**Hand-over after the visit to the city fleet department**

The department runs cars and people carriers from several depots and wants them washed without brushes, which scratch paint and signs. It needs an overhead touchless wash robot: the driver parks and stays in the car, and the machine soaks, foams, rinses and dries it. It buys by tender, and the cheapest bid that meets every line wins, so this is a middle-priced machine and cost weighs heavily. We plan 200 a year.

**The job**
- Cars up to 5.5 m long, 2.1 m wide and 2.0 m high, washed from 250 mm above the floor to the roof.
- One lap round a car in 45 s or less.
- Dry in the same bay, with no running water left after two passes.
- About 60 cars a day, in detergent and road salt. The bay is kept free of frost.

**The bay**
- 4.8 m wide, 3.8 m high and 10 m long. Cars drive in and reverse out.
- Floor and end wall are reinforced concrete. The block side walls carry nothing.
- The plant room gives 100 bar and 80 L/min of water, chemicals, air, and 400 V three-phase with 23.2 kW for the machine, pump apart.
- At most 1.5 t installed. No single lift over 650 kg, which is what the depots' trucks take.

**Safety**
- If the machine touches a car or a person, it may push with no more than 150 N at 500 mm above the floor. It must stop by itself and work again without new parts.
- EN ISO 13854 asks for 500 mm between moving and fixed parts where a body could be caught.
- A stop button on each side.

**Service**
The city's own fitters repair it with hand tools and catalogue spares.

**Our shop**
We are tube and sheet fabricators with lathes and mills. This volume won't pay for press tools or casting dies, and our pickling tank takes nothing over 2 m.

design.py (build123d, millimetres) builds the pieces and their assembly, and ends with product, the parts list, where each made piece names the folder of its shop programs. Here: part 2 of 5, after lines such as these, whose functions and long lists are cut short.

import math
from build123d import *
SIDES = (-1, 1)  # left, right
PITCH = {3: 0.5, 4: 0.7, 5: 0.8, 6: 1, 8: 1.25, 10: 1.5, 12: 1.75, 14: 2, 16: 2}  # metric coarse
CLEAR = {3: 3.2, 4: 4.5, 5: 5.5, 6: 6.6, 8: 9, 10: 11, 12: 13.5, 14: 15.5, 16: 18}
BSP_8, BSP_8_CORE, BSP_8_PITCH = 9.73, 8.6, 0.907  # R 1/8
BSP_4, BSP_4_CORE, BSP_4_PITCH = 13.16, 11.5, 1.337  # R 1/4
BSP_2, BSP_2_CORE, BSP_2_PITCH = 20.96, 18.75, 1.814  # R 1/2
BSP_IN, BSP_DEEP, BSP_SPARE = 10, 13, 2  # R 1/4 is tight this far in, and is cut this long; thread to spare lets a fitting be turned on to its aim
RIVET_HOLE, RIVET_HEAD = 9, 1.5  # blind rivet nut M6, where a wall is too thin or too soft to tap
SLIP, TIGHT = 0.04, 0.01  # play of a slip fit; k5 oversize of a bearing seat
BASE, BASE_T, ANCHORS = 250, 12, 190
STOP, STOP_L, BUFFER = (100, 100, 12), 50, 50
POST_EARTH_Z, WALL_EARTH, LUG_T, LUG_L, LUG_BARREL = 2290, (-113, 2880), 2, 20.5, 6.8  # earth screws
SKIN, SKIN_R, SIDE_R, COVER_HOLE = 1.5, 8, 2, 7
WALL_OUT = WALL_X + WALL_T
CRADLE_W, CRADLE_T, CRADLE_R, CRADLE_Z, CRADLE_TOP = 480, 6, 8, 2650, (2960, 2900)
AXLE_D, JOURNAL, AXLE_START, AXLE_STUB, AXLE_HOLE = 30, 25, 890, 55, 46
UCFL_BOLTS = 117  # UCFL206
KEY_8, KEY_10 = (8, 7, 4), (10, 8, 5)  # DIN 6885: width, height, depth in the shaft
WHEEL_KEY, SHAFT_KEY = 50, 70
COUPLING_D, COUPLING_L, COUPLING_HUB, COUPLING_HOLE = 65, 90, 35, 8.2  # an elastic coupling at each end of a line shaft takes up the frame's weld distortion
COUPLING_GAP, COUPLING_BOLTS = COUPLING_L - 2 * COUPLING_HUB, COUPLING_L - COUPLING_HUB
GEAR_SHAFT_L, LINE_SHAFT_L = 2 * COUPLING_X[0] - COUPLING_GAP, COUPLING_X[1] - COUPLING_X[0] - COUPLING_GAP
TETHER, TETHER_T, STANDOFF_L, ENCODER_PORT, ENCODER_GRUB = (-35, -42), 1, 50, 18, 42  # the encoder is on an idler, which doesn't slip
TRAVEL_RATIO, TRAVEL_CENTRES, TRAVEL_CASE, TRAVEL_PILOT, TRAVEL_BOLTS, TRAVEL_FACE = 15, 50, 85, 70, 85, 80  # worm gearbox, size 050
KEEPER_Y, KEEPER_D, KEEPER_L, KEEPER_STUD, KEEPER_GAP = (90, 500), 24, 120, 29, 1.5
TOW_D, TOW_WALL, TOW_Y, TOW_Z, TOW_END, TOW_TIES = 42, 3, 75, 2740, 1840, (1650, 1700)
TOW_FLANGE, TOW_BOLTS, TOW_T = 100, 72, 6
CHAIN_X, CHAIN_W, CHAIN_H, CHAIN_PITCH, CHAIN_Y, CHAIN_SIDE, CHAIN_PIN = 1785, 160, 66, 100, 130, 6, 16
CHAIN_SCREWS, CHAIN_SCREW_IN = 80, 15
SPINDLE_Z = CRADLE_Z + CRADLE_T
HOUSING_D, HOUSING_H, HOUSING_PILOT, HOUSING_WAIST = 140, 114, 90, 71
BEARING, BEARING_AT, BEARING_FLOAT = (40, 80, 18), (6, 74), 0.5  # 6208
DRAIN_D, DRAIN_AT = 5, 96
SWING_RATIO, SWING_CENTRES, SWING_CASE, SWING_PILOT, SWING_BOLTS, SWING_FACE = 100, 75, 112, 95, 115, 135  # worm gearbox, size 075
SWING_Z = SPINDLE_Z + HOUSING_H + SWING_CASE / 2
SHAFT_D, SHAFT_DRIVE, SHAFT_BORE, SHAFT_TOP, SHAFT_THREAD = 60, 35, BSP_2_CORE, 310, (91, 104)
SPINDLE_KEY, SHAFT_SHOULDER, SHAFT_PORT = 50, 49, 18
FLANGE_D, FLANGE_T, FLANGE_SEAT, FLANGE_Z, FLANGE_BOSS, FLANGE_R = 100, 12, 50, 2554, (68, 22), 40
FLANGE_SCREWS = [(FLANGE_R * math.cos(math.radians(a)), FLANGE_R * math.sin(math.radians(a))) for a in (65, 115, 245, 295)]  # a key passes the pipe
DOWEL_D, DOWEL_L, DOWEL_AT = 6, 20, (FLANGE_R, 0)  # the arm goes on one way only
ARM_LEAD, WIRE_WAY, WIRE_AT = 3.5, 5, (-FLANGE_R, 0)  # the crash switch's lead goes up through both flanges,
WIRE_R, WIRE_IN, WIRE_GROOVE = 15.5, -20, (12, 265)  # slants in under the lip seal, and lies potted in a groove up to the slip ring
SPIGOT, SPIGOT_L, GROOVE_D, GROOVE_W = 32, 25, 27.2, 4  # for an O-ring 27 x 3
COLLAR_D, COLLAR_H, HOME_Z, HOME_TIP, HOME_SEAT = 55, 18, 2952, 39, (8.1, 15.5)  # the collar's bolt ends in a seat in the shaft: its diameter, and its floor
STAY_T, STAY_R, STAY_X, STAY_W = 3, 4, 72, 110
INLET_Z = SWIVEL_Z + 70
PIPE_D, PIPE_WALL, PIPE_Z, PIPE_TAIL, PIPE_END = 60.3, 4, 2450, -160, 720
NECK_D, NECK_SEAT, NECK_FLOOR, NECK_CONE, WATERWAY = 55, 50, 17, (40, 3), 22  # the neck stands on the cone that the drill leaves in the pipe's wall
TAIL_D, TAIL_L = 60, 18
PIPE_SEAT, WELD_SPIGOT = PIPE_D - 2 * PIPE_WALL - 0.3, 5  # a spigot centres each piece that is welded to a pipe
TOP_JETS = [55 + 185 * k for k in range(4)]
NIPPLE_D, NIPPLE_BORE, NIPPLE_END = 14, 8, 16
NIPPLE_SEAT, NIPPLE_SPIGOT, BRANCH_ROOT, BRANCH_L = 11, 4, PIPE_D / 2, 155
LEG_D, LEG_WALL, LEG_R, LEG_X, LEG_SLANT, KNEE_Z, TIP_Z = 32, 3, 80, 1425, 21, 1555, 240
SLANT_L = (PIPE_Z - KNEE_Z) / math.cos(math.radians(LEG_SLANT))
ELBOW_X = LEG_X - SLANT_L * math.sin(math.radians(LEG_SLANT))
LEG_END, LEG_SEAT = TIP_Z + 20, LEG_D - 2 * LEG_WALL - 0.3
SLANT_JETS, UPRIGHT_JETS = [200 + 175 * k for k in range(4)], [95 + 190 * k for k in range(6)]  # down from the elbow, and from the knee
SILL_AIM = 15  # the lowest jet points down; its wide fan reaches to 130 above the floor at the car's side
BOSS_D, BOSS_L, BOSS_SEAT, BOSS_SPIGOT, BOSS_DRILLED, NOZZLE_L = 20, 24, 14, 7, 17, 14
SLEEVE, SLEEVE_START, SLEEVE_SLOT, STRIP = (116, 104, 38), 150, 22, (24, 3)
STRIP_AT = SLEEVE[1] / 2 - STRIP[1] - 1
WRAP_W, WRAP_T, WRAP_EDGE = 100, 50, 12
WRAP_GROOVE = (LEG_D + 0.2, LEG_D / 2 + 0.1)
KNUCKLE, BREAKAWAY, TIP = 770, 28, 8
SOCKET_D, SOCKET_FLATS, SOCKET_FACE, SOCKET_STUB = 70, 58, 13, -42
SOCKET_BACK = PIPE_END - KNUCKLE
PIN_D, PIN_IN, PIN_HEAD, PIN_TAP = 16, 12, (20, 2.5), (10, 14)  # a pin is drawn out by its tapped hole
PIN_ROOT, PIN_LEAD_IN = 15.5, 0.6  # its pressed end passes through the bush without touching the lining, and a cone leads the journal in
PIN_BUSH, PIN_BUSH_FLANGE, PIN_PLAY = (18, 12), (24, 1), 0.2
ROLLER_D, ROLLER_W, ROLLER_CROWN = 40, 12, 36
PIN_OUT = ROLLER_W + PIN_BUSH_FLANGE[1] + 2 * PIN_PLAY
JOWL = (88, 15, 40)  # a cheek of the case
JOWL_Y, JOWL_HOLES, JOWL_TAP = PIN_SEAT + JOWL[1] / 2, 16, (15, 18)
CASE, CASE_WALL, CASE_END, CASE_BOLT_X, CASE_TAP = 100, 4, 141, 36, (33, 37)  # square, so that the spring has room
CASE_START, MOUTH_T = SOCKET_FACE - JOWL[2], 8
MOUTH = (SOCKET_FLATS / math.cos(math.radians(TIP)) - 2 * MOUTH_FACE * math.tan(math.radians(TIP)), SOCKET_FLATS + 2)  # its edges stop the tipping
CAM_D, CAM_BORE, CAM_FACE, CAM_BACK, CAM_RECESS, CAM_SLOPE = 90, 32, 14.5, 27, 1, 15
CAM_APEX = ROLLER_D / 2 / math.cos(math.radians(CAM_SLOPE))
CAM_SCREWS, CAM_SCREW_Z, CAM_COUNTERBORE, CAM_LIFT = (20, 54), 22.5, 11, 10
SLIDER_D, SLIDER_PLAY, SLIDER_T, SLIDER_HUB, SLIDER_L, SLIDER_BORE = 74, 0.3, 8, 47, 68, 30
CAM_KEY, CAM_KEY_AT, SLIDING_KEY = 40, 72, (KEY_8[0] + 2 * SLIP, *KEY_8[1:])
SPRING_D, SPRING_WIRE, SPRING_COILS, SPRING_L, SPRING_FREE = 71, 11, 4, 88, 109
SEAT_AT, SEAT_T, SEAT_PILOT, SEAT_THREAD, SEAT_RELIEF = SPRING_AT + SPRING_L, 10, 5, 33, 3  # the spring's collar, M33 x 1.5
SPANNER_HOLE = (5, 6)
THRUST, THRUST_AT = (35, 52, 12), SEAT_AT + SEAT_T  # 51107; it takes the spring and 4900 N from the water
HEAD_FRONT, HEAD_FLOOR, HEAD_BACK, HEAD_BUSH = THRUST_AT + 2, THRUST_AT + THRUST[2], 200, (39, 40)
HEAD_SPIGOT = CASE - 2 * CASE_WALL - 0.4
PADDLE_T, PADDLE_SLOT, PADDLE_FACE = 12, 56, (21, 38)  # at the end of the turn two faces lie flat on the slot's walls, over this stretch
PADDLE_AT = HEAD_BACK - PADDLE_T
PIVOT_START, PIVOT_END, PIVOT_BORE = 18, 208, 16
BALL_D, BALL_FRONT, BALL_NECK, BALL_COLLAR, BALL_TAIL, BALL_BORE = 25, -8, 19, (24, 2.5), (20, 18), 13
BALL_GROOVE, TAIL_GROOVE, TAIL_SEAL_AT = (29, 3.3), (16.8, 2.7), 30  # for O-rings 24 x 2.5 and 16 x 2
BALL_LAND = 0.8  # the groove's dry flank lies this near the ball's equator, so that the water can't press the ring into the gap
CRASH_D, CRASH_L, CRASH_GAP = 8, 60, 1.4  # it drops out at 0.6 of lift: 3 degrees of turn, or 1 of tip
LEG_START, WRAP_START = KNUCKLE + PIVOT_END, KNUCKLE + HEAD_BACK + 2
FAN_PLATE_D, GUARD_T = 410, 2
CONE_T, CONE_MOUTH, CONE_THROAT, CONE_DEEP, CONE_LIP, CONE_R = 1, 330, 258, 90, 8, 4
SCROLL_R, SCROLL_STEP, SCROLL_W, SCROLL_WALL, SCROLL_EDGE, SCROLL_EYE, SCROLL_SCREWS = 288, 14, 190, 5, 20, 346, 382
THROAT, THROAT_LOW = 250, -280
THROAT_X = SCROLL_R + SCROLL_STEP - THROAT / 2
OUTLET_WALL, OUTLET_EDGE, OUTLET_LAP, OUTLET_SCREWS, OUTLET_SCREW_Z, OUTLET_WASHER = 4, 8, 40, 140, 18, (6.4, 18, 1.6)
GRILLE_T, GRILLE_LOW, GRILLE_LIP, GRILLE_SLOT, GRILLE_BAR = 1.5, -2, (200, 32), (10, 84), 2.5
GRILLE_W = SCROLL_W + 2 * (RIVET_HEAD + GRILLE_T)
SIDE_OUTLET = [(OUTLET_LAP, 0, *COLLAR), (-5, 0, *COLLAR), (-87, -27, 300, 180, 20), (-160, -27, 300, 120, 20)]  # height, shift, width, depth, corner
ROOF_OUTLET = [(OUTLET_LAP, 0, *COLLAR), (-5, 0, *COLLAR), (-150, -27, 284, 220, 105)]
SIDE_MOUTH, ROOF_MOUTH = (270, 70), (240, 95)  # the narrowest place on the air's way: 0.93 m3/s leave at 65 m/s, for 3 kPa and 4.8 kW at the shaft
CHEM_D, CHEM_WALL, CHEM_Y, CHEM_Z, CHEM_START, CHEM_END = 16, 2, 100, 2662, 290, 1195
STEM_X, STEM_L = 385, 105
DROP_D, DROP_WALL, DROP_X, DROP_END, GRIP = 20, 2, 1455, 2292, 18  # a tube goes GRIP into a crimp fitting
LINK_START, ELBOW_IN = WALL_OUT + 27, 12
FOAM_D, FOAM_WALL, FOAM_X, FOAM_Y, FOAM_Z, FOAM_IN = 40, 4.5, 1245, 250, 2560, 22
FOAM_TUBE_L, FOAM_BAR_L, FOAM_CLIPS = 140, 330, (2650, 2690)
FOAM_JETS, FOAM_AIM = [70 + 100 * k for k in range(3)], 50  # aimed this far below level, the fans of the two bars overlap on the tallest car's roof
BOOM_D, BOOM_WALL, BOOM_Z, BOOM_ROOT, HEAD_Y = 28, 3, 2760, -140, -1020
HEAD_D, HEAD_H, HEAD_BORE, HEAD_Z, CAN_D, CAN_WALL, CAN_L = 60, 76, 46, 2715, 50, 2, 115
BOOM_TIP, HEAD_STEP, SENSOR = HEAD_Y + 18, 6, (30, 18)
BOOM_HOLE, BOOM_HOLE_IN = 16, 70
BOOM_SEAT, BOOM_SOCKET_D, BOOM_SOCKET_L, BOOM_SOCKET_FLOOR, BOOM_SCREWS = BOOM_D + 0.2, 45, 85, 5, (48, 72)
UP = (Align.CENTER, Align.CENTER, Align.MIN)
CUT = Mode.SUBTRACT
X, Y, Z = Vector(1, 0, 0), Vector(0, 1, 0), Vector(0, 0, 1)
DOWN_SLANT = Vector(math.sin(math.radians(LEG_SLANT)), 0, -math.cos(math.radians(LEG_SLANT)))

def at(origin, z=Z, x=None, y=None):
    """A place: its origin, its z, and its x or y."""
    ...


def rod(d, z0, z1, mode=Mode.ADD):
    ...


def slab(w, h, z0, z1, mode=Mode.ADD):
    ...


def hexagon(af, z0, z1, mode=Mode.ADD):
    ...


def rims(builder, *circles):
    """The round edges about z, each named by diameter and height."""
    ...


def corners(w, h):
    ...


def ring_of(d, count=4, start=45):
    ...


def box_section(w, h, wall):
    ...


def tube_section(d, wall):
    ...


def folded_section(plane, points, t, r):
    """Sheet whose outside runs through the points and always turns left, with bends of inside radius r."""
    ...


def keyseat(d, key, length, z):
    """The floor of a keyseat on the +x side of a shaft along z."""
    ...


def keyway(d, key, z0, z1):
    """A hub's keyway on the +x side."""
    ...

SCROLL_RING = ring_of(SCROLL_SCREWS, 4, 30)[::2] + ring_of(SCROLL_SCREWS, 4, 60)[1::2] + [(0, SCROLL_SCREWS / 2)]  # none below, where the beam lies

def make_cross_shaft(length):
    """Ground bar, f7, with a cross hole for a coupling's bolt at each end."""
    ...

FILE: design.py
def make_gearbox_shaft():
    with BuildPart() as shaft:
        add(make_cross_shaft(GEAR_SHAFT_L))
        extrude(keyseat(JOURNAL, KEY_8, SHAFT_KEY, 0), JOURNAL, mode=CUT)
    return shaft.part


def make_keeper_pin():
    """It reaches under the rail, so that a wheel can't climb off."""
    with BuildPart() as pin:
        rod(KEEPER_D, 0, KEEPER_L)
        rod(16, -KEEPER_STUD, 0)
        chamfer(rims(pin, (KEEPER_D, KEEPER_L), (16, -KEEPER_STUD)), 1.5)
    return pin.part


TOW_SUNK = 2  # the tube ends inside its flange, and is welded from both sides
TOW_L = TOW_END - WALL_OUT - TOW_SUNK


def make_tow_tube():
    with BuildPart() as tube:
        extrude(tube_section(TOW_D, TOW_WALL), TOW_L)
    return tube.part


def make_tow_flange():
    with BuildPart() as flange:
        with BuildSketch():
            RectangleRounded(TOW_FLANGE, TOW_FLANGE, 10)
            Circle(TOW_D / 2 + 0.1, mode=CUT)
            with Locations(*corners(TOW_BOLTS, TOW_BOLTS)):
                Circle(CLEAR[8] / 2, mode=CUT)
        extrude(amount=TOW_T)
    return flange.part


TOW_HOLES = [(s * CHAIN_SCREWS / 2, CHAIN_Y - CHAIN_SCREW_IN - TOW_Y) for s in SIDES]


def make_tow_plate():
    with BuildPart() as plate:
        with BuildSketch():
            with Locations((0, 15)):
                RectangleRounded(CHAIN_W - 26, 80, 6)
            with Locations(*TOW_HOLES):
                Circle(CLEAR[6] / 2, mode=CUT)
        extrude(amount=TOW_T)
    return plate.part


# ======== Swing
def make_bearing_housing():
    _, seat, wide = BEARING
    with BuildPart() as housing:
        rod(HOUSING_D, 0, HOUSING_H)
        rod(HOUSING_PILOT, -CRADLE_T, 0)
        rod(HOUSING_WAIST, -CRADLE_T, HOUSING_H, CUT)
        rod(seat, -CRADLE_T, BEARING_AT[0] + wide + BEARING_FLOAT, CUT)  # H7; the lower bearing floats
        rod(seat - 2 * TIGHT, BEARING_AT[1], HOUSING_H, CUT)  # N7
        rod(SWING_PILOT, HOUSING_H - 4, HOUSING_H, CUT)  # H7, centres the gearbox
        chamfer(rims(housing, (seat, -CRADLE_T), (seat, HOUSING_H - 4), (SWING_PILOT, HOUSING_H), (HOUSING_PILOT, -CRADLE_T), (HOUSING_D, 0), (HOUSING_D, HOUSING_H)), 1)
        with Locations(*ring_of(SWING_BOLTS)):
            rod(CLEAR[8], 0, HOUSING_H, CUT)
        with Locations(at((0, 0, DRAIN_AT), -X)):
            rod(DRAIN_D, 0, HOUSING_D, CUT)  # lets out water that runs down the keyway
    return housing.part


SHAFT_FACE = FLANGE_Z - SPINDLE_Z
SHAFT_END, SHAFT_SEAL_AT = SHAFT_FACE - SPIGOT_L, SHAFT_FACE - 15
WIRE_HOLE_ENDS = Vector(-SHAFT_D / 2, 0, WIRE_IN), Vector(-WIRE_R, 0, WIRE_GROOVE[0])


def wire_groove_floor():
    with BuildSketch(Plane((WIRE_WAY / 2 - WIRE_R, 0, sum(WIRE_GROOVE) / 2), x_dir=Z, z_dir=-X)) as floor:
        SlotCenterToCenter(WIRE_GROOVE[1] - WIRE_GROOVE[0], WIRE_WAY + 1)
    return floor.sketch


def make_hollow_shaft():
    seat = BEARING[0]
    with BuildPart() as shaft:
        rod(SPIGOT - SLIP, SHAFT_END, SHAFT_FACE)
        rod(FLANGE_SEAT - SLIP, SHAFT_FACE + 3, SHAFT_FACE + FLANGE_BOSS[1])
        rod(SPIGOT - SLIP, SHAFT_FACE, SHAFT_FACE + 3)
        rod(SHAFT_D, SHAFT_FACE + FLANGE_BOSS[1], BEARING_AT[0] - 1.5)  # the lip seal runs here
        rod(SHAFT_SHOULDER, 0, BEARING_AT[0])
        rod(seat + TIGHT, 0, SHAFT_THREAD[0])
        rod(seat, *SHAFT_THREAD)  # M40 x 1.5
        rod(SHAFT_DRIVE - SLIP, 0, SHAFT_TOP)
        chamfer(rims(shaft, (SPIGOT, SHAFT_END), (SHAFT_D, BEARING_AT[0] - 1.5), (seat, SHAFT_THREAD[1]), (SHAFT_DRIVE, SHAFT_TOP)), 1)
        with BuildSketch(Plane.XZ), Locations((GROOVE_D / 2, SHAFT_SEAL_AT)):
            Rectangle(5, GROOVE_W, align=(Align.MIN, Align.CENTER))
        revolve(axis=Axis.Z, mode=CUT)
        rod(SHAFT_BORE, SHAFT_END, SHAFT_TOP, CUT)
        rod(BSP_2, SHAFT_TOP - SHAFT_PORT, SHAFT_TOP, CUT)
        extrude(keyseat(SHAFT_DRIVE, KEY_10, SPINDLE_KEY, SWING_Z - SPINDLE_Z), SHAFT_DRIVE, mode=CUT)
        extrude(wire_groove_floor(), SHAFT_D, mode=CUT)
        mouth, end = WIRE_HOLE_ENDS
        with Locations(at(mouth, end - mouth, x=Y)):
            rod(WIRE_WAY, -2 * WIRE_WAY, (end - mouth).length, CUT)
        with Locations(at((0, 0, HOME_Z - SPINDLE_Z), -X)):
            rod(*HOME_SEAT, SHAFT_DRIVE, CUT)
    return shaft.part


def make_shaft_flange():
    boss, high = FLANGE_BOSS
    with BuildPart() as flange:
        rod(FLANGE_D, 0, FLANGE_T)
        rod(boss, 0, high)
        rod(FLANGE_SEAT, 0, high, CUT)
        chamfer(rims(flange, (FLANGE_D, FLANGE_T), (boss, high), (FLANGE_SEAT, high)), 1)
        for d, places in ((8, FLANGE_SCREWS), (DOWEL_D, [DOWEL_AT]), (WIRE_WAY, [WIRE_AT])):
            with Locations(*places):
                rod(d, 0, FLANGE_T, CUT)
    return flange.part


SPACER, SPACER_L = (48.3, 3.7), BEARING_AT[1] - BEARING_AT[0] - BEARING[2]


def make_bearing_spacer():
    with BuildPart() as spacer:
        extrude(tube_section(*SPACER), SPACER_L)
    return spacer.part


def make_home_collar():
    """The tip of its bolt clocks it on the shaft, and the head is the flag that the home switch sees."""
    with BuildPart() as collar:
        rod(COLLAR_D, -COLLAR_H / 2, COLLAR_H / 2)
        rod(SHAFT_DRIVE, -COLLAR_H / 2, COLLAR_H / 2, CUT)
        chamfer(collar.edges().filter_by(GeomType.CIRCLE), 0.5)
        with Locations(at((0, 0, 0), X)):
            rod(8, 0, COLLAR_D, CUT)
    return collar.part


STAY_Z = SWING_Z + SWING_CASE / 2
STAY_H, STAY_TOE, STAY_FORK = INLET_Z - STAY_Z + 15, 28, 31


def make_swivel_stay():
    """Its fork keeps the swivel's body from turning; it carries the home switch."""
    with BuildPart() as stay:
        extrude(folded_section(Plane.XZ, [(STAY_TOE, 0), (STAY_X, 0), (STAY_X, STAY_H)], STAY_T, STAY_R), STAY_W / 2, both=True)
        rod(SWING_PILOT + 1, 0, STAY_T, CUT)
        with Locations(*ring_of(SWING_BOLTS)[::3]):
            rod(CLEAR[8], 0, STAY_T, CUT)
        with BuildSketch(Plane.YZ.offset(STAY_X)):
            with Locations((0, STAY_H)):
                SlotCenterToCenter(2 * (STAY_Z + STAY_H - INLET_Z), STAY_FORK, rotation=90)
            with Locations((0, HOME_Z - STAY_Z)):
                Circle(12.5 / 2)
        extrude(amount=-STAY_T, mode=CUT)
    return stay.part


# ======== Arm
HUB_H = FLANGE_Z - PIPE_Z - NECK_FLOOR + NECK_CONE[1]


def make_arm_hub():
    with BuildPart() as hub:
        rod(FLANGE_D, -FLANGE_T, 0)
        rod(NECK_D, PIPE_Z + PIPE_D / 2 + 8 - FLANGE_Z, 0)
        rod(NECK_SEAT - 0.1, NECK_CONE[1] - HUB_H, 0)
        with Locations((0, 0, -HUB_H)):
            Cone(NECK_CONE[0] / 2, (NECK_SEAT - 0.1) / 2, NECK_CONE[1], align=UP)
        rod(SPIGOT, -SPIGOT_L - 2, 0, CUT)  # H8
        rod(WATERWAY, -HUB_H, 0, CUT)
        chamfer(rims(hub, (SPIGOT, 0), (FLANGE_D, -FLANGE_T)), 1)
        for d, places in ((CLEAR[8], FLANGE_SCREWS), (DOWEL_D + SLIP / 2, [DOWEL_AT]), (WIRE_WAY, [WIRE_AT])):
            with Locations(*places):
                rod(d, -FLANGE_T, 0, CUT)
    return hub.part


def make_top_pipe():
    with BuildPart() as pipe:
        extrude(Plane.YZ.offset(PIPE_TAIL) * tube_section(PIPE_D, PIPE_WALL), PIPE_END - PIPE_TAIL)
        rod(NECK_SEAT, NECK_FLOOR, PIPE_D, CUT)
        with Locations((0, 0, NECK_FLOOR - NECK_CONE[1])):
            Cone(NECK_CONE[0] / 2, NECK_SEAT / 2, NECK_CONE[1], align=UP, mode=CUT)
        with Locations(*[at((x, 0, 0), Y) for x in TOP_JETS]):
            rod(NIPPLE_SEAT, 0, PIPE_D, CUT)
    return pipe.part


def make_tail_cap():
    with BuildPart() as cap:
        rod(TAIL_D, 0, TAIL_L)
        rod(PIPE_SEAT, -WELD_SPIGOT, 0)
        chamfer(rims(cap, (TAIL_D, TAIL_L), (PIPE_SEAT, -WELD_SPIGOT)), 1)
        rod(BSP_2, -WELD_SPIGOT, TAIL_L, CUT)  # flushing port
    return cap.part


def make_nipple(length):
    """Its shoulder stands on the pipe that it is welded to."""
    with BuildPart() as nipple:
        rod(NIPPLE_SEAT - 0.1, -NIPPLE_SPIGOT, 0)
        rod(NIPPLE_D, 0, length - NIPPLE_END)
        rod(BSP_4, 0, length)
        rod(NIPPLE_BORE, -NIPPLE_SPIGOT, length, CUT)
        chamfer(rims(nipple, (BSP_4, length)), 1)
    return nipple.part


def make_branch():
    return make_nipple(BRANCH_L)


# ======== Knuckle
CASE_BOLTS = corners(2 * CASE_BOLT_X, 2 * JOWL_Y)
JOWL_SCREWS, CRASH_AT = [(s * JOWL_HOLES, s * JOWL_Y) for s in SIDES], (-JOWL_HOLES, JOWL_Y)
PIN_WAYS = (-X, X, -Y, Y)  # two rollers, two cheeks


def make_knuckle_socket():
    with BuildPart() as socket:
        with BuildSketch(Plane.XY.offset(SOCKET_STUB)):
            Circle(SOCKET_D / 2)
            Rectangle(SOCKET_FLATS, SOCKET_FLATS, mode=Mode.INTERSECT)
        extrude(amount=SOCKET_FACE - SOCKET_STUB)
        rod(SOCKET_FLATS - 0.4, SOCKET_BACK, SOCKET_STUB)
        rod(PIPE_SEAT, SOCKET_BACK - WELD_SPIGOT, SOCKET_BACK)
        rod(BALL_D, BALL_FRONT - 4, SOCKET_FACE, CUT)  # H8
        rod(BALL_GROOVE[0], BALL_LAND - BALL_GROOVE[1], BALL_LAND, CUT)
        rod(WATERWAY, SOCKET_BACK - WELD_SPIGOT, 0, CUT)
        chamfer(rims(socket, (BALL_D, SOCKET_FACE), (PIPE_SEAT, SOCKET_BACK - WELD_SPIGOT)), 1)
        with Locations(*[at(way * SOCKET_FLATS / 2, way) for way in PIN_WAYS]):
            rod(PIN_ROOT, -PIN_IN, 0, CUT)  # H7
    return socket.part


def make_knuckle_pin():
    head, top = PIN_HEAD[0], PIN_OUT + PIN_HEAD[1]
    root, journal = PIN_ROOT + 3 * TIGHT, PIN_D - SLIP  # s6, e7
    with BuildPart() as pin:
        rod(root, -PIN_IN, PIN_PLAY)
        with Locations((0, 0, PIN_PLAY)):
            Cone(root / 2, journal / 2, PIN_LEAD_IN, align=UP)
        rod(journal, PIN_PLAY + PIN_LEAD_IN, PIN_OUT)
        rod(head, PIN_OUT, top)
        chamfer(rims(pin, (PIN_ROOT, -PIN_IN), (head, top)), 0.8)
        rod(6, top - PIN_TAP[0], top, CUT)
        rod(6 - PITCH[6], top - PIN_TAP[1], top, CUT)
    return pin.part


ROLLER_EDGE = ROLLER_D / 2 - ROLLER_CROWN + math.sqrt(ROLLER_CROWN ** 2 - ROLLER_W ** 2 / 4)


def make_knuckle_roller():
    """Crowned, so that the cam never rides on its edge."""
    bore = PIN_BUSH[0]
    with BuildPart() as roller:
        with BuildSketch(Plane.XZ):
            with BuildLine():
                ThreePointArc((ROLLER_EDGE, 0), (ROLLER_D / 2, ROLLER_W / 2), (ROLLER_EDGE, ROLLER_W))
                Polyline((ROLLER_EDGE, ROLLER_W), (bore / 2, ROLLER_W), (bore / 2, 0), (ROLLER_EDGE, 0))
            make_face()
        revolve(axis=Axis.Z)
        chamfer(rims(roller, (bore, 0)), 0.5)
    return roller.part


def make_knuckle_cheek():
    """Its origin is on the pin, in the middle of the bar."""
    half = JOWL[1] / 2
    with BuildPart() as cheek:
        slab(*JOWL[:2], CASE_START, SOCKET_FACE)
        with Locations(at((0, 0, 0), Y)):
            rod(PIN_BUSH[0], -half, half, CUT)  # H7
            rod(PIN_HEAD[0] + 1, ROLLER_W - half, half, CUT)
        with GridLocations(2 * CASE_BOLT_X, 1, 2, 1):
            rod(CLEAR[8], CASE_START, SOCKET_FACE, CUT)
        with Locations((-JOWL_HOLES, 0)):
            rod(CRASH_D + 0.5, CASE_START, SOCKET_FACE, CUT)
        with Locations((JOWL_HOLES, 0, CASE_START)):
            rod(6, 0, JOWL_TAP[0], CUT)
            rod(6 - PITCH[6], 0, JOWL_TAP[1], CUT)
    return cheek.part


def make_knuckle_plate():
    with BuildPart() as plate:
        with BuildSketch():
            RectangleRounded(CASE, CASE, 2 * CASE_WALL)
            RectangleRounded(*MOUTH, 10, mode=CUT)
            for d, places in ((CLEAR[8], CASE_BOLTS), (CLEAR[6], JOWL_SCREWS), (CRASH_D, [CRASH_AT])):
                with Locations(*places):
                    Circle(d / 2, mode=CUT)
        extrude(amount=MOUTH_T)
    return plate.part


def make_knuckle_case():
    with BuildPart() as case:
        extrude(Pos(0, 0, CASE_START) * box_section(CASE, CASE, CASE_WALL), CASE_END - CASE_START)
        with Locations(at((0, 0, SEAT_AT), -X)):
            rod(DRAIN_D, 0, CASE, CUT)
    return case.part


def make_knuckle_head():
    seat = THRUST[1] + 0.2
    with BuildPart() as head:
        with BuildSketch(Plane.XY.offset(CASE_END)):
            RectangleRounded(CASE, CASE, 2 * CASE_WALL)
        extrude(amount=HEAD_BACK - CASE_END)
        with BuildSketch(Plane.XY.offset(HEAD_FRONT)):
            RectangleRounded(HEAD_SPIGOT, HEAD_SPIGOT, CASE_WALL)
        extrude(amount=CASE_END - HEAD_FRONT)
        rod(seat, HEAD_FRONT, HEAD_FLOOR, CUT)
        rod(HEAD_BUSH[0], HEAD_FLOOR, HEAD_BACK, CUT)  # H7
        chamfer(head.edges().group_by(Axis.Z)[0] + rims(head, (HEAD_BUSH[0], HEAD_FLOOR)), 0.5)
        slab(CASE, PADDLE_SLOT, PADDLE_AT - 1, HEAD_BACK, CUT)
        with Locations(*[(x, y, HEAD_FRONT) for x, y in CASE_BOLTS]):
            rod(8, 0, CASE_TAP[0], CUT)  # so deep that the bolts draw the spring up
            rod(8 - PITCH[8], 0, CASE_TAP[1], CUT)
    return head.part


def make_knuckle_cam():
    deep = CAM_APEX - CAM_FACE
    half = deep / math.tan(math.radians(CAM_SLOPE))
    with BuildPart() as cam:
        rod(CAM_D, CAM_FACE, CAM_BACK + CAM_RECESS)
        rod(SLIDER_D, CAM_BACK, CAM_BACK + CAM_RECESS, CUT)
        rod(CAM_BORE, CAM_FACE, CAM_BACK, CUT)
        with BuildSketch(Plane.YZ):
            Polygon((-half, CAM_FACE), (half, CAM_FACE), (0, CAM_APEX), align=None)
        extrude(amount=CAM_D, both=True, mode=CUT)
        with Locations(*corners(*CAM_SCREWS)):
            rod(CLEAR[6], CAM_FACE, CAM_BACK, CUT)
            rod(CAM_COUNTERBORE, CAM_FACE, CAM_SCREW_Z, CUT)
    return cam.part


def make_cam_slider():
    with BuildPart() as slider:
        rod(SLIDER_D - SLIDER_PLAY, 0, SLIDER_T)
        rod(SLIDER_HUB, 0, SLIDER_L)
        rod(SLIDER_BORE, 0, SLIDER_L, CUT)  # H8
        chamfer(rims(slider, (SLIDER_HUB, SLIDER_L), (SLIDER_BORE, SLIDER_L)), 1)
        keyway(SLIDER_BORE, SLIDING_KEY, 0, SLIDER_L)
        with Locations(*corners(*CAM_SCREWS)):
            rod(6, 0, SLIDER_T, CUT)
    return slider.part


def make_knuckle_spring():
    with BuildPart() as spring:
        extrude(tube_section(SPRING_D, SPRING_WIRE), SPRING_L)
    return spring.part


def make_spring_collar():
    with BuildPart() as collar:
        rod(SLIDER_D, 0, SEAT_T)
        rod(SLIDER_HUB, -SEAT_PILOT, 0)
        chamfer(rims(collar, (SLIDER_HUB, -SEAT_PILOT)), 1)
        rod(SEAT_THREAD, -SEAT_PILOT, SEAT_T, CUT)
        rod(SEAT_THREAD + 0.4, SEAT_T - SEAT_RELIEF, SEAT_T, CUT)
        with Locations(at((SLIDER_D / 2, 0, SEAT_T / 2), -X)):
            rod(SPANNER_HOLE[0], 0, SPANNER_HOLE[1], CUT)
    return collar.part


def make_knuckle_pivot():
    tail, long = BALL_TAIL
    with BuildPart() as pivot:
        rod(SLIDER_BORE - 2 * SLIP, PIVOT_START, THRUST_AT)
        rod(SEAT_THREAD, SEAT_AT - SEAT_PILOT, THRUST_AT)
        rod(THRUST[0] - SLIP, THRUST_AT, PADDLE_AT)
        rod(LEG_D, PADDLE_AT, PIVOT_END)
        rod(LEG_SEAT, PIVOT_END, PIVOT_END + WELD_SPIGOT)
        chamfer(rims(pivot, (SLIDER_BORE, PIVOT_START), (SEAT_THREAD, SEAT_AT - SEAT_PILOT), (LEG_SEAT, PIVOT_END + WELD_SPIGOT)), 1)
        rod(PIVOT_BORE, PIVOT_START, PIVOT_END + WELD_SPIGOT, CUT)
        rod(tail, PIVOT_START, PIVOT_START + long + 1, CUT)  # H7
        chamfer(rims(pivot, (tail, PIVOT_START)), 0.8)
        extrude(keyseat(SLIDER_BORE, KEY_8, CAM_KEY, CAM_KEY_AT), SLIDER_BORE, mode=CUT)
    return pivot.part


def make_stop_paddle():
    near, far = [Vector(along, PADDLE_SLOT / 2).rotate(Axis.Z, -BREAKAWAY) for along in PADDLE_FACE]
    half = [Vector(near.X, -near.Y), Vector(far.X, -far.Y), far, near, Y * (PADDLE_SLOT / 2 - 2)]
    with BuildPart() as paddle:
        with BuildSketch():
            Polygon(*half, *[-p for p in half], align=None)
            Circle(LEG_D / 2 + 0.1, mode=CUT)
        extrude(amount=PADDLE_T)
    return paddle.part


def make_ball_nipple():
    """The water crosses both axes in it; its ball is the pivot's inner bearing."""
    r, (tail, long), (floor, wide) = BALL_D / 2 - SLIP, BALL_TAIL, TAIL_GROOVE
    with BuildPart() as nipple:
        Sphere(r)
        split(bisect_by=Plane.XY.offset(BALL_FRONT))
        rod(BALL_NECK, 0, PIVOT_START)
        rod(BALL_COLLAR[0], PIVOT_START - BALL_COLLAR[1], PIVOT_START)
        rod(tail + 3 * TIGHT, PIVOT_START, PIVOT_START + long)
        chamfer(rims(nipple, (tail, PIVOT_START + long)), 0.8)
        with BuildSketch(Plane.XZ), Locations((floor / 2, TAIL_SEAL_AT)):
            Rectangle(5, wide, align=(Align.MIN, Align.CENTER))
        revolve(axis=Axis.Z, mode=CUT)
        rod(BALL_BORE, BALL_FRONT, PIVOT_START + long, CUT)
    return nipple.part


# ======== Leg
LEG_CORNERS = [Vector(LEG_START - ELBOW_X, 0, 0), Vector(0, 0, 0), DOWN_SLANT * SLANT_L, Vector(LEG_X - ELBOW_X, 0, LEG_END - PIPE_Z)]  # from the elbow
SIDE_JETS = [*[(DOWN_SLANT * s, Y.cross(DOWN_SLANT)) for s in SLANT_JETS], *[(LEG_CORNERS[2] - Z * s, -X) for s in UPRIGHT_JETS[:-1]],
             (LEG_CORNERS[2] - Z * UPRIGHT_JETS[-1], (-X).rotate(Axis.Y, -SILL_AIM))]  # place, aim
SILL_BOSS = LEG_D / 2 / math.cos(math.radians(SILL_AIM)) + BOSS_D / 2 * math.tan(math.radians(SILL_AIM))  # the edge of its shoulder stands on the pipe


def make_leg_pipe():
    with BuildPart() as leg:
        with BuildLine():
            FilletPolyline(*LEG_CORNERS, radius=LEG_R)
        sweep(Plane.YZ.offset(LEG_CORNERS[0].X) * tube_section(LEG_D, LEG_WALL))
        with Locations(*[at(place, aim, x=Y) for place, aim in SIDE_JETS]):
            rod(BOSS_SEAT, 0, LEG_D, CUT)
    return leg.part


def make_nozzle_boss():
    with BuildPart() as boss:
        rod(BOSS_D, 0, BOSS_L)
        rod(BOSS_SEAT - 0.1, -BOSS_SPIGOT, 0)
        chamfer(rims(boss, (BOSS_D, BOSS_L), (BOSS_SEAT, -BOSS_SPIGOT)), 0.5)
        rod(NIPPLE_BORE, -BOSS_SPIGOT, BOSS_L, CUT)
        rod(BSP_4_CORE, BOSS_L - BOSS_DRILLED, BOSS_L, CUT)
        rod(BSP_4, BOSS_L - BSP_DEEP, BOSS_L, CUT)
    return boss.part


def make_leg_plug():
    with BuildPart() as plug:
        rod(LEG_D, -6, 0)
        rod(LEG_SEAT, 0, 5)
        chamfer(plug.edges().sort_by(Axis.Z)[-1], 1)
    return plug.part


def sleeve_section():
    """Foam profile; the nozzles sit in its slot, on -x."""
    with BuildSketch() as section:
        RectangleRounded(*SLEEVE)
        Circle(LEG_D / 2 + 0.1, mode=CUT)
        Rectangle(SLEEVE[0], SLEEVE_SLOT, align=(Align.MAX, Align.CENTER), mode=CUT)
        with GridLocations(1, 2 * STRIP_AT + 10, 1, 2):
            Rectangle(STRIP[0] + 1, 10, mode=CUT)
    return section.sketch


SLANT_SLEEVE_L, UPRIGHT_SLEEVE_L = SLANT_L - SLEEVE_START, KNEE_Z - TIP_Z
KNEE_MITRE = Plane.XY.rotated((0, LEG_SLANT / 2, 0))


def make_sleeve(length):
    """z runs away from the knee."""
    with BuildPart() as sleeve:
        extrude(Pos(0, 0, length) * sleeve_section(), -length - 20)
        split(bisect_by=KNEE_MITRE)
    return sleeve.part


def make_strip(length):
    """A rubber rubbing strip, sunk in the sleeve's leading and trailing faces."""
    with BuildPart() as strip:
        slab(*STRIP, -20, length)
        split(bisect_by=KNEE_MITRE)
    return strip.part


def make_slant_sleeve():
    return make_sleeve(SLANT_SLEEVE_L)


def make_upright_sleeve():
    return make_sleeve(UPRIGHT_SLEEVE_L)


def make_slant_strip():
    return make_strip(SLANT_SLEEVE_L)


def make_upright_strip():
    return make_strip(UPRIGHT_SLEEVE_L)


def elbow_band(width, beyond=0):
    """A band along the elbow, flat in XY about its corner."""
    way = Vector(DOWN_SLANT.X, DOWN_SLANT.Z)
    start, end, out = Vector(WRAP_START - ELBOW_X - beyond, 0), way * (SLEEVE_START + beyond), Z.cross(way)
    knee = (Y + out) / (1 + Y.dot(out))
    with BuildSketch() as band:
        Polygon(*[p - n * width / 2 for p, n in ((start, Y), (Vector(), knee), (end, out))], *[p + n * width / 2 for p, n in ((end, out), (Vector(), knee), (start, Y))], align=None)
        for s in SIDES:
            fillet(band.vertices().sort_by_distance(knee * s * width / 2)[0], LEG_R + s * width / 2)
    return band.sketch


def make_elbow_wrap(side=1):
    """One of the two halves of the elbow's padding; it comes off when two ties are cut."""
    with BuildPart() as wrap:
        extrude(elbow_band(WRAP_W, beyond=20), WRAP_T, dir=Z)
        fillet(wrap.edges().group_by(Axis.Z)[-1], WRAP_EDGE)
        extrude(elbow_band(WRAP_W + 10), WRAP_T, dir=Z, mode=Mode.INTERSECT)
        extrude(elbow_band(WRAP_GROOVE[0]), WRAP_GROOVE[1], dir=Z, mode=CUT)
        if side < 0:
            mirror(about=Plane.XZ, mode=Mode.REPLACE)
    return wrap.part


def make_elbow_wrap_left():
    return make_elbow_wrap(-1)


# ======== Dryers
def scroll_body(inset):
    """The closed moulding, or the room inside it: a spiral of four arcs, with the throat down on +x."""
    a, r, low = SCROLL_STEP, SCROLL_R - inset, THROAT_LOW - 28 + inset
    tongue = THROAT_X - THROAT / 2 + inset
    with BuildPart() as body:
        with BuildSketch() as outline:
            with BuildLine():
                first = CenterArc((a, -a), r, 0, 90)
                CenterArc((a, a), r - 2 * a, 90, 90)
                CenterArc((-a, a), r - 4 * a, 180, 90)
                last = CenterArc((-a, -a), r - 6 * a, 270, math.degrees(math.asin((tongue + a) / (r - 6 * a))))
                Polyline(last @ 1, (tongue, low), (r + a, low), first @ 0)
            make_face()
            fillet(outline.vertices().sort_by_distance(last @ 1)[0], 12 + inset)
            fillet(outline.vertices().group_by(Axis.Y)[0], 25 - inset)
        extrude(amount=SCROLL_W / 2 - inset, both=True)
        fillet(body.edges().group_by(Axis.Z)[0] + body.edges().group_by(Axis.Z)[-1], SCROLL_EDGE - inset)
    return body.part


SCROLL_HOLES = SCROLL_RING + [(THROAT_X + s * OUTLET_SCREWS / 2, THROAT_LOW + OUTLET_SCREW_Z) for s in SIDES]


def make_scroll():
    """Both cheeks are alike, so that one moulding serves either hand."""
    with BuildPart() as scroll:
        add(scroll_body(0))
        add(scroll_body(SCROLL_WALL), mode=CUT)
        split(bisect_by=Plane((0, THROAT_LOW, 0), z_dir=Y))
        rod(SCROLL_EYE, -SCROLL_W, SCROLL_W, CUT)
        with Locations(*SCROLL_HOLES):
            rod(RIVET_HOLE, -SCROLL_W, SCROLL_W, CUT)
    return scroll.part


def outlet_body(rows, inset):
    with BuildPart() as body:
        for z, shift, w, d, r in rows:
            with BuildSketch(Plane.XY.offset(z)), Locations((shift, 0)):
                RectangleRounded(w - 2 * inset, d - 2 * inset, r - inset)
        loft(ruled=True)
        if inset:
            split(bisect_by=Plane.XY.offset(rows[-1][0] + inset))
        fillet(body.edges().group_by(Axis.Z)[0], OUTLET_EDGE - inset)
    return body.part


def make_outlet(rows, mouth):
    low = rows[-1][0]
    with BuildPart() as outlet:
        add(outlet_body(rows, 0))
        add(outlet_body(rows, OUTLET_WALL), mode=CUT)
        with BuildSketch(Plane.XY.offset(low)), Locations((rows[-1][1], 0)):
            SlotOverall(*mouth)
        extrude(amount=OUTLET_WALL, mode=CUT)
        with Locations(*[at((s * OUTLET_SCREWS / 2, 0, OUTLET_SCREW_Z), Y) for s in SIDES]):
            rod(COVER_HOLE, -SCROLL_W, SCROLL_W, CUT)
    return outlet.part


def make_side_outlet():
    return make_outlet(SIDE_OUTLET, SIDE_MOUTH)


def make_roof_outlet():
    return make_outlet(ROOF_OUTLET, ROOF_MOUTH)


def cone_line():
    """The inside of the inlet cone, from its lip to the rim of its flange."""
    with BuildLine() as line:
        FilletPolyline((CONE_THROAT / 2 - CONE_LIP, 0), (CONE_THROAT / 2, 0), (CONE_MOUTH / 2, CONE_DEEP), (FAN_PLATE_D / 2, CONE_DEEP), radius=CONE_R)
    return line.wire()


def make_inlet_cone():
    """It leads the air into the impeller's eye, and parts it from the pressure in the scroll."""
    inside = cone_line()
    outside = inside.offset_2d(CONE_T, side=Side.RIGHT, closed=False)
    with BuildPart() as cone:
        with BuildSketch(Plane.XZ):
            with BuildLine():
                add([inside, outside])
                for end in (inside @ 0, inside @ 1):
                    Line(end, end - Y * CONE_T)
            make_face()
        revolve(axis=Axis.Z)
        with Locations(*SCROLL_RING):
            rod(COVER_HOLE, 0, CONE_DEEP, CUT)
    return cone.part


def make_inlet_guard():
    with BuildPart() as guard:
        with BuildSketch():
            Circle(FAN_PLATE_D / 2)
            for r in range(CONE_MOUTH // 2, 30, -11):
                Circle(r, mode=CUT)  # slots of 8: no finger passes
                Circle(r - 8)
            with PolarLocations(0, 4, 45):
                Rectangle(CONE_MOUTH / 2 + 5, 6, align=(Align.MIN, Align.CENTER))
            with Locations(*SCROLL_RING):
                Circle(COVER_HOLE / 2, mode=CUT)
        extrude(amount=GUARD_T)
    return guard.part


def make_outlet_guard():
    """A grille across the scroll's throat; its two lips lie under the outlet's screws."""
    half, (long, high) = GRILLE_W / 2, GRILLE_LIP
    with BuildPart() as guard:
        extrude(folded_section(Plane.YZ, [(-half, high), (-half, GRILLE_LOW), (half, GRILLE_LOW), (half, high)], GRILLE_T, GRILLE_T), long / 2, both=True)
        with BuildSketch(Plane.XY.offset(GRILLE_LOW)):
            RectangleRounded(THROAT - 4, SCROLL_W - 6, SCROLL_EDGE - 2)
        extrude(amount=GRILLE_T)
        with GridLocations(GRILLE_SLOT[0] + GRILLE_BAR, GRILLE_SLOT[1] + 2 * GRILLE_BAR, 18, 2):
            slab(*GRILLE_SLOT, GRILLE_LOW, 0, CUT)
        with Locations(*[at((s * OUTLET_SCREWS / 2, 0, OUTLET_SCREW_Z), Y) for s in SIDES]):
            rod(COVER_HOLE, -GRILLE_W, GRILLE_W, CUT)
    return guard.part


# ======== Chemical and foam lines, sensor boom
LINK_L, DROP_L = DROP_X - ELBOW_IN - LINK_START, CHEM_Z - ELBOW_IN - DROP_END


def make_chemical_pipe():
    with BuildPart() as pipe:
        extrude(tube_section(CHEM_D, CHEM_WALL), CHEM_END - CHEM_START)
        with Locations(at((0, 0, STEM_X - CHEM_START), -Y)):
            rod(NIPPLE_SEAT, 0, CHEM_D, CUT)
    return pipe.part


def make_nozzle_stem():
    return make_nipple(STEM_L)


def make_link_tube():
    with BuildPart() as tube:
        extrude(tube_section(DROP_D, DROP_WALL), LINK_L)
    return tube.part


def make_drop_tube():
    with BuildPart() as tube:
        extrude(tube_section(DROP_D, DROP_WALL), DROP_L)
    return tube.part


def make_foam_tube():
    with BuildPart() as tube:
        extrude(tube_section(FOAM_D, FOAM_WALL), FOAM_TUBE_L)
    return tube.part

def make_foam_bar():
    with BuildPart() as bar:
        extrude(tube_section(FOAM_D, FOAM_WALL), FOAM_BAR_L)
        with Locations(*[at((0, 0, z), X) for z in FOAM_JETS]):
            rod(BSP_8, 0, FOAM_D, CUT)
    return bar.part


BOOM_L = BOOM_ROOT - BOOM_TIP


def make_boom():
    with BuildPart() as boom:
        extrude(tube_section(BOOM_D, BOOM_WALL), BOOM_L)
        with Locations(at((0, 0, BOOM_L - BOOM_HOLE_IN), X)):
            rod(BOOM_HOLE, 0, BOOM_D, CUT)
    return boom.part


def make_sensor_head():
    with BuildPart() as head:
        rod(HEAD_D, 0, HEAD_H)
        rod(CAN_D, 0, HEAD_STEP, CUT)  # shields the sensor's face from drips
        rod(SENSOR[0], 0, HEAD_H, CUT)  # M30 x 1.5
        rod(HEAD_BORE, SENSOR[1], HEAD_H, CUT)
        rod(CAN_D + 0.2, HEAD_H - HEAD_STEP, HEAD_H, CUT)
        chamfer(rims(head, (HEAD_D, 0), (HEAD_D, HEAD_H)), 1)
        with Locations(at((0, 0, BOOM_Z - HEAD_Z), Y)):
            rod(BOOM_SEAT, 0, HEAD_D, CUT)
    return head.part


def make_sensor_can():
    with BuildPart() as can:
        extrude(tube_section(CAN_D, CAN_WALL), CAN_L)
    return can.part


# ======== Bought: fasteners, bearings, seals
HEX = {6: (10, 4, 5.2, 7), 8: (13, 5.3, 6.8, 9.2), 10: (16, 6.4, 8.4, 11.4), 12: (18, 7.5, 10.8, 14.4), 14: (21, 8.8, 12.8, 17), 16: (24, 10, 14.8, 19.6)}  # across flats, head, nut, nut with insert
CAP = {3: (5.5, 2.5), 4: (7, 3), 5: (8.5, 4), 6: (10, 5), 8: (13, 6), 10: (16, 8), 12: (18, 10)}  # head, key


def make_bolt(d, length):  # ISO 4017
    with BuildPart() as bolt:
        hexagon(HEX[d][0], 0, HEX[d][1])
        rod(d, -length, 0)
        chamfer(rims(bolt, (d, -length)), 0.6)
    return bolt.part


def make_nut(d):  # ISO 7040
    with BuildPart() as nut:
        hexagon(HEX[d][0], 0, HEX[d][2])
        rod(0.9 * HEX[d][0], 0, HEX[d][3])
        Hole(d / 2)
    return nut.part


def make_anchor():  # M16, with its washer and nut; the part in the concrete is left out
    with BuildPart() as anchor:
        rod(16, -BASE_T, 26)
        chamfer(rims(anchor, (16, 26)), 1.5)
        rod(30, 0, 3)
        hexagon(HEX[16][0], 3, 3 + HEX[16][2])
    return anchor.part


def make_thin_nut(d, af, h):
    with BuildPart() as nut:
        hexagon(af, 0, h)
        Hole(d / 2)
    return nut.part


def make_cap_screw(d, length):  # ISO 4762
    with BuildPart() as screw:
        rod(CAP[d][0], 0, d)
        rod(d, -length, 0)
        chamfer(rims(screw, (d, -length), (CAP[d][0], d)), min(d / 10, 0.6))
        hexagon(CAP[d][1], 0.45 * d, d, CUT)
    return screw.part


def make_button_screw(d, length):  # ISO 7380
    head, high = d + 4.5, 0.55 * d
    with BuildPart() as screw:
        rod(head, 0, high)
        fillet(rims(screw, (head, high)), 0.45 * d)
        rod(d, -length, 0)
        hexagon(d - 2, 0.3 * high, high, CUT)
    return screw.part


def make_set_screw(d, length):  # ISO 4026
    with BuildPart() as screw:
        rod(d, -length, 0)
        chamfer(rims(screw, (d, -length)), 0.6)
        hexagon(d / 2, -0.4 * d, 0, CUT)
    return screw.part


def make_rivet_nut():  # M6; the collar that folds out behind the wall is left off
    with BuildPart() as nut:
        rod(13, 0, RIVET_HEAD)
        rod(RIVET_HOLE, -16.5, 0)
        chamfer(rims(nut, (RIVET_HOLE, -16.5)), 0.4)
        rod(7.2, -10, RIVET_HEAD, CUT)
        Hole(3)
    return nut.part


def make_lock_washer(bore, d, h):  # DIN 7980, pressed flat
    with BuildPart() as ring:
        rod(d, 0, h)
        Hole(bore / 2)
        with Locations((d / 2, 0)):
            slab(d, 0.8, 0, h, CUT)
    return ring.part


def make_wrap_tie():  # 4.8 x 430, its tail cut off
    with BuildPart() as tie:
        with BuildSketch():
            RectangleRounded(WRAP_W + 2.6, 2 * WRAP_T + 2.6, WRAP_EDGE + 1.3)
            RectangleRounded(WRAP_W, 2 * WRAP_T, WRAP_EDGE, mode=CUT)
        extrude(amount=2.4, both=True)
        with Locations((0, -WRAP_T - 3)):
            Box(8, 6, 8)
    return tie.part


def make_pipe_tie(d, wide=4.8, lead=0):
    """A band round a pipe along z, and round a lead that lies on its +x side."""
    with BuildPart() as tie:
        with BuildSketch():
            for grow, mode in ((1.3, Mode.ADD), (0, CUT)):
                Circle(d / 2 + grow, mode=mode)
                if lead:
                    with Locations((d / 2, 0)):
                        SlotCenterToCenter(lead + 0.2, lead + 0.4 + 2 * grow, mode=mode)
        extrude(amount=wide / 2, both=True)
    return tie.part


def make_dowel():  # ISO 2338
    with BuildPart() as dowel:
        rod(DOWEL_D, 0, DOWEL_L)
        chamfer(dowel.edges().filter_by(GeomType.CIRCLE), 0.6)
    return dowel.part


def make_standoff():  # M6
    with BuildPart() as standoff:
        hexagon(10, 0, STANDOFF_L)
        rod(6, -10, 0)
        rod(6, STANDOFF_L - 14, STANDOFF_L, CUT)
    return standoff.part


def make_coupling():  # two hubs and the spider between their jaws, drawn as one
    with BuildPart() as coupling:
        for s in SIDES:
            with Locations(at((0, 0, 0), Z * s)):
                rod(COUPLING_D, COUPLING_GAP / 2, COUPLING_L / 2)
        rod(COUPLING_D - 3, -COUPLING_GAP / 2, COUPLING_GAP / 2)
        rod(JOURNAL, -COUPLING_L, COUPLING_L, CUT)
        chamfer(rims(coupling, *[(d, s * COUPLING_L / 2) for d in (JOURNAL, COUPLING_D) for s in SIDES]), 1)
        with Locations(*[at((0, 0, s * COUPLING_BOLTS / 2), X) for s in SIDES]):
            rod(COUPLING_HOLE, -COUPLING_D, COUPLING_D, CUT)
    return coupling.part


def make_pin_bush():  # ISO 3547; pressed into an H7 seat, its bore is 15.99 to 16.06
    flange, t = PIN_BUSH_FLANGE
    with BuildPart() as bush:
        rod(PIN_BUSH[0], 0, PIN_BUSH[1] - t)
        rod(flange, -t, 0)
        Hole(PIN_D / 2 + 0.01)
    return bush.part


def make_thrust_race():  # the shaft washer, with the balls in their cage
    bore, d, high = THRUST
    with BuildPart() as race:
        rod(d - 0.4, 0, 3.5)
        rod(d - 3, 0, high - 3.5)
        rod(bore + 3, 3.5, high, CUT)
        Hole(bore / 2)
    return race.part


def make_thrust_seat():  # the housing washer
    bore, d, high = THRUST
    with BuildPart() as seat:
        rod(d, high - 3.5, high)
        rod(bore + 2, 0, high, CUT)
    return seat.part


def make_earth_lug():  # 10 mm2, M6; its barrel points along +x
    with BuildPart() as lug:
        with BuildSketch(), Locations((3.5, 0)):
            SlotOverall(18, 11)
        extrude(amount=LUG_T)
        with Locations(at((0, 0, LUG_BARREL / 2 + 0.2), X)):
            rod(LUG_BARREL, 9, LUG_L)
            rod(4.8, LUG_L - 9, LUG_L, CUT)
        Hole(3.2)
    return lug.part


def make_washer(bore, d, h):
    with BuildPart() as ring:
        rod(d, 0, h)
        Hole(bore / 2)
    return ring.part


def make_bearing_inner():
    with BuildPart() as ring:
        rod(55, 0, BEARING[2])
        rod(70, 4, BEARING[2] - 4)  # the row of balls
        Hole(BEARING[0] / 2)
    return ring.part


def make_bearing_outer():
    with BuildPart() as ring:
        rod(BEARING[1], 0, BEARING[2])
        rod(69, 0, BEARING[2], CUT)
        rod(69, 0.5, BEARING[2] - 0.5)  # its two seals
        rod(70.04, 3.98, BEARING[2] - 3.98, CUT)
        Hole(55.1 / 2)
    return ring.part


def make_key(key, length):  # DIN 6885 A
    with BuildPart() as bar:
        with BuildSketch():
            SlotOverall(length, key[0])
        extrude(amount=key[1])
    return bar.part


def make_o_ring(bore, cord):
    with BuildPart() as ring:
        Torus((bore + cord) / 2, cord / 2)
    return ring.part


def make_lip_seal():  # 60 x 80 x 8
    with BuildPart() as seal:
        with BuildSketch(Plane.XZ):
            Polygon((31.5, 0), (40, 0), (40, 8), (38, 8), (38, 2), (33.5, 2), (33, 7), (31, 7), (SHAFT_D / 2, 5.5), align=None)
        revolve(axis=Axis.Z)
    return seal.part


def make_shaft_nut():  # GUK M40 x 1.5, with a nylon locking ring
    with BuildPart() as nut:
        rod(50, 0, 12)
        rod(56, 1.5, 9)
        Hole(BEARING[0] / 2)
        with PolarLocations(28, 4):
            slab(5, 7, 0, 9, CUT)
    return nut.part


def make_buffer():
    with BuildPart() as buffer:
        rod(BUFFER, 0, BUFFER)
        fillet(rims(buffer, (BUFFER, BUFFER)), 4)
        rod(10, -28, 0)
    return buffer.part


def make_tube_plug(w, h, wall):
    """Three soft ribs, drawn as they lie folded over, grip the bore of the tube."""
    with BuildPart() as plug:
        with BuildSketch():
            RectangleRounded(w, h, 2 * wall)
        extrude(amount=4)
        for grow, z, deep in ((-2, 0, 22), *[(0.05, z, 1.5) for z in (-6, -12, -18)]):
            with BuildSketch(Plane.XY.offset(z)):
                RectangleRounded(w - 2 * (wall - grow), h - 2 * (wall - grow), wall + grow)
            extrude(amount=-deep)
        slab(w - 2 * wall - 10, h - 2 * wall - 10, -22, 0, CUT)
    return plug.part


def make_round_plug(d, wall):
    """Three soft ribs, drawn as they lie folded over, grip the bore of the tube."""
    bore = d - 2 * wall
    with BuildPart() as plug:
        rod(d, 0, 5)
        fillet(rims(plug, (d, 5)), 4)
        rod(bore - 1.5, -14, 0)
        for z in (-4, -8, -12):
            rod(bore + 0.1, z, z + 1.5)
        rod(bore - 5, -14, 0, CUT)
    return plug.part


def make_grommet(bore, hole, sheet):
    with BuildPart() as grommet:
        rod(hole, 0, sheet)
        rod(hole + 2, -1.5, 0)  # this lip is pushed through
        rod(hole + 5, sheet, sheet + 2)
        Hole(bore / 2)
    return grommet.part


def make_edge_trim(w, h, r, sheet):
    with BuildPart() as trim:
        for grow, z0, z1 in ((3, -1.5, 0), (0, 0, sheet), (3, sheet, sheet + 1.5)):
            with BuildSketch(Plane.XY.offset(z0)):
                RectangleRounded(w + 2 * grow, h + 2 * grow, r + grow)
                RectangleRounded(w - 4, h - 4, r - 2, mode=CUT)
            extrude(amount=z1 - z0)
    return trim.part


GRUB_AT, GRUB_WAYS = 35.2, [Vector(math.cos(math.radians(a)), math.sin(math.radians(a))) for a in (60, -60)]


def make_axle_bearing():  # UCFL206 with its outer ring
    with BuildPart() as housing:
        with BuildSketch():
            Circle(40)
            with GridLocations(UCFL_BOLTS, 1, 2, 1):
                Circle(15.5)
            Polygon((65, -14), (65, 14), (16.8, 36.2), (-16.8, 36.2), (-65, 14), (-65, -14), (-16.8, -36.2), (16.8, -36.2), align=None)
        extrude(amount=14)
        with Locations((0, 0, 14)):
            Cone(38, 36.8, 17, align=UP)
        with Locations(at((0, 0, 23), Y)):
            rod(6, 0, 46)  # grease nipple
        rod(39.8, 0, 31, CUT)
        rod(46.1, 14, 22, CUT)  # raceway
        rod(58, 27.5, 31, CUT)
        rod(62, 0, 8.5, CUT)
        with GridLocations(UCFL_BOLTS, 1, 2, 1):
            Hole(8)
    return housing.part


def make_axle_bearing_ring():
    with BuildPart() as ring:
        rod(39.7, 2.1, 40.2)
        rod(46, 14.05, 21.95)  # the row of balls
        Hole(AXLE_D / 2 + 0.01)
        with Locations(*[at((0, 0, GRUB_AT), way, x=Z) for way in GRUB_WAYS]):
            rod(6, 0, 25, CUT)
    return ring.part


# ======== Bought: gearboxes and motors
KEY_5, KEY_6 = (5, 5, 3), (6, 6, 3.5)
# A worm gearbox has its output along z; its worm lies along x at y = centres, with the motor's face toward +x.
TRAVEL_BOX = dict(centres=TRAVEL_CENTRES, case=TRAVEL_CASE, pilot=TRAVEL_PILOT, bolts=TRAVEL_BOLTS, face=TRAVEL_FACE, foot=60, bore=JOURNAL, key=KEY_8, worm=23, quill=(14, 30, KEY_5))
SWING_BOX = dict(centres=SWING_CENTRES, case=SWING_CASE, pilot=SWING_PILOT, bolts=SWING_BOLTS, face=SWING_FACE, foot=86, bore=SHAFT_DRIVE, key=KEY_10, worm=33, quill=(19, 35, KEY_6))
MOTOR_PILOT, B14_BOLTS, SERVO_BOLTS, MOTOR_FLANGE_T = 70, 85, 90, 8  # IEC 71 B14; servo frame 80


def make_gear_case(centres, case, pilot, bolts, face, foot, bore, worm, **_):
    with BuildPart() as box:
        with BuildSketch():
            Circle(foot - 4)
            with Locations((0, -foot)):
                Rectangle(2 * foot, 14, align=(Align.CENTER, Align.MIN))  # foot
            Rectangle(2 * foot - 24, foot, align=(Align.CENTER, Align.MAX))
        extrude(amount=case / 2, both=True)
        rod(pilot - SLIP, -case / 2 - 3, case / 2 + 3)
        with Locations(at((0, centres, 0), X)):
            rod(worm + 30, -foot, face)
            for z in range(8 - foot, foot - 20, 14):
                rod(worm + 42, z, z + 4)  # cooling ribs
            if centres == TRAVEL_CENTRES:
                rod(105, face - MOTOR_FLANGE_T, face)
                with Locations(*ring_of(B14_BOLTS)):
                    rod(CLEAR[6], face - MOTOR_FLANGE_T, face, CUT)
                with Locations(*corners(B14_BOLTS, B14_BOLTS)):
                    slab(44, 44, face - 34, face - MOTOR_FLANGE_T, CUT)  # room for a spanner
            else:
                slab(86, 86, face - 24, face)
                with Locations(*ring_of(SERVO_BOLTS)):
                    rod(5, face - 14, face, CUT)
            rod(MOTOR_PILOT, face - 4, face, CUT)
            rod(worm + 0.1, 8 - foot, face, CUT)
            rod(worm + 8.1, 11.9 - foot, 24.1 - foot, CUT)
        rod(bore + 15.1, -case, case, CUT)
        rod(2 * centres - worm + 2, -14.1, 14.1, CUT)
        with Locations(*ring_of(bolts)):
            rod(8, case / 2 - 14, case / 2, CUT)
            rod(8, -case / 2, 14 - case / 2, CUT)
    return box.part


def make_worm_wheel(centres, case, bore, key, worm, **_):
    with BuildPart() as wheel:
        rod(bore + 15, -case / 2 - 3.5, case / 2 + 3.5)
        rod(2 * centres - worm - 1, -14, 14)
        Hole(bore / 2 + 0.01)
        keyway(bore, key, -case, case)
    return wheel.part


def make_worm(face, foot, worm, quill, **_):
    d, deep, key = quill
    with BuildPart() as shaft:
        rod(worm, 9 - foot, face - 5)
        rod(worm + 8, 12 - foot, 24 - foot)  # its thrust bearing
        rod(d + 0.02, face - deep - 2, face, CUT)
        keyway(d, key, face - deep - 2, face)
    return shaft.part


def keyed_end(d, length, key):
    rod(d, 0, length)
    with Locations((d / 2 - key[2] + key[1] / 2, 0)):
        slab(key[1], key[0], 7, length - 3)


def gland(d, length=20):
    """A cable gland on z = 0, for a cable of diameter d."""
    hexagon(d + 10, 0, 5)
    rod(d + 8, 0, length - 9)
    hexagon(d + 9, length - 10, length)
    rod(d + 0.4, -8, length, CUT)
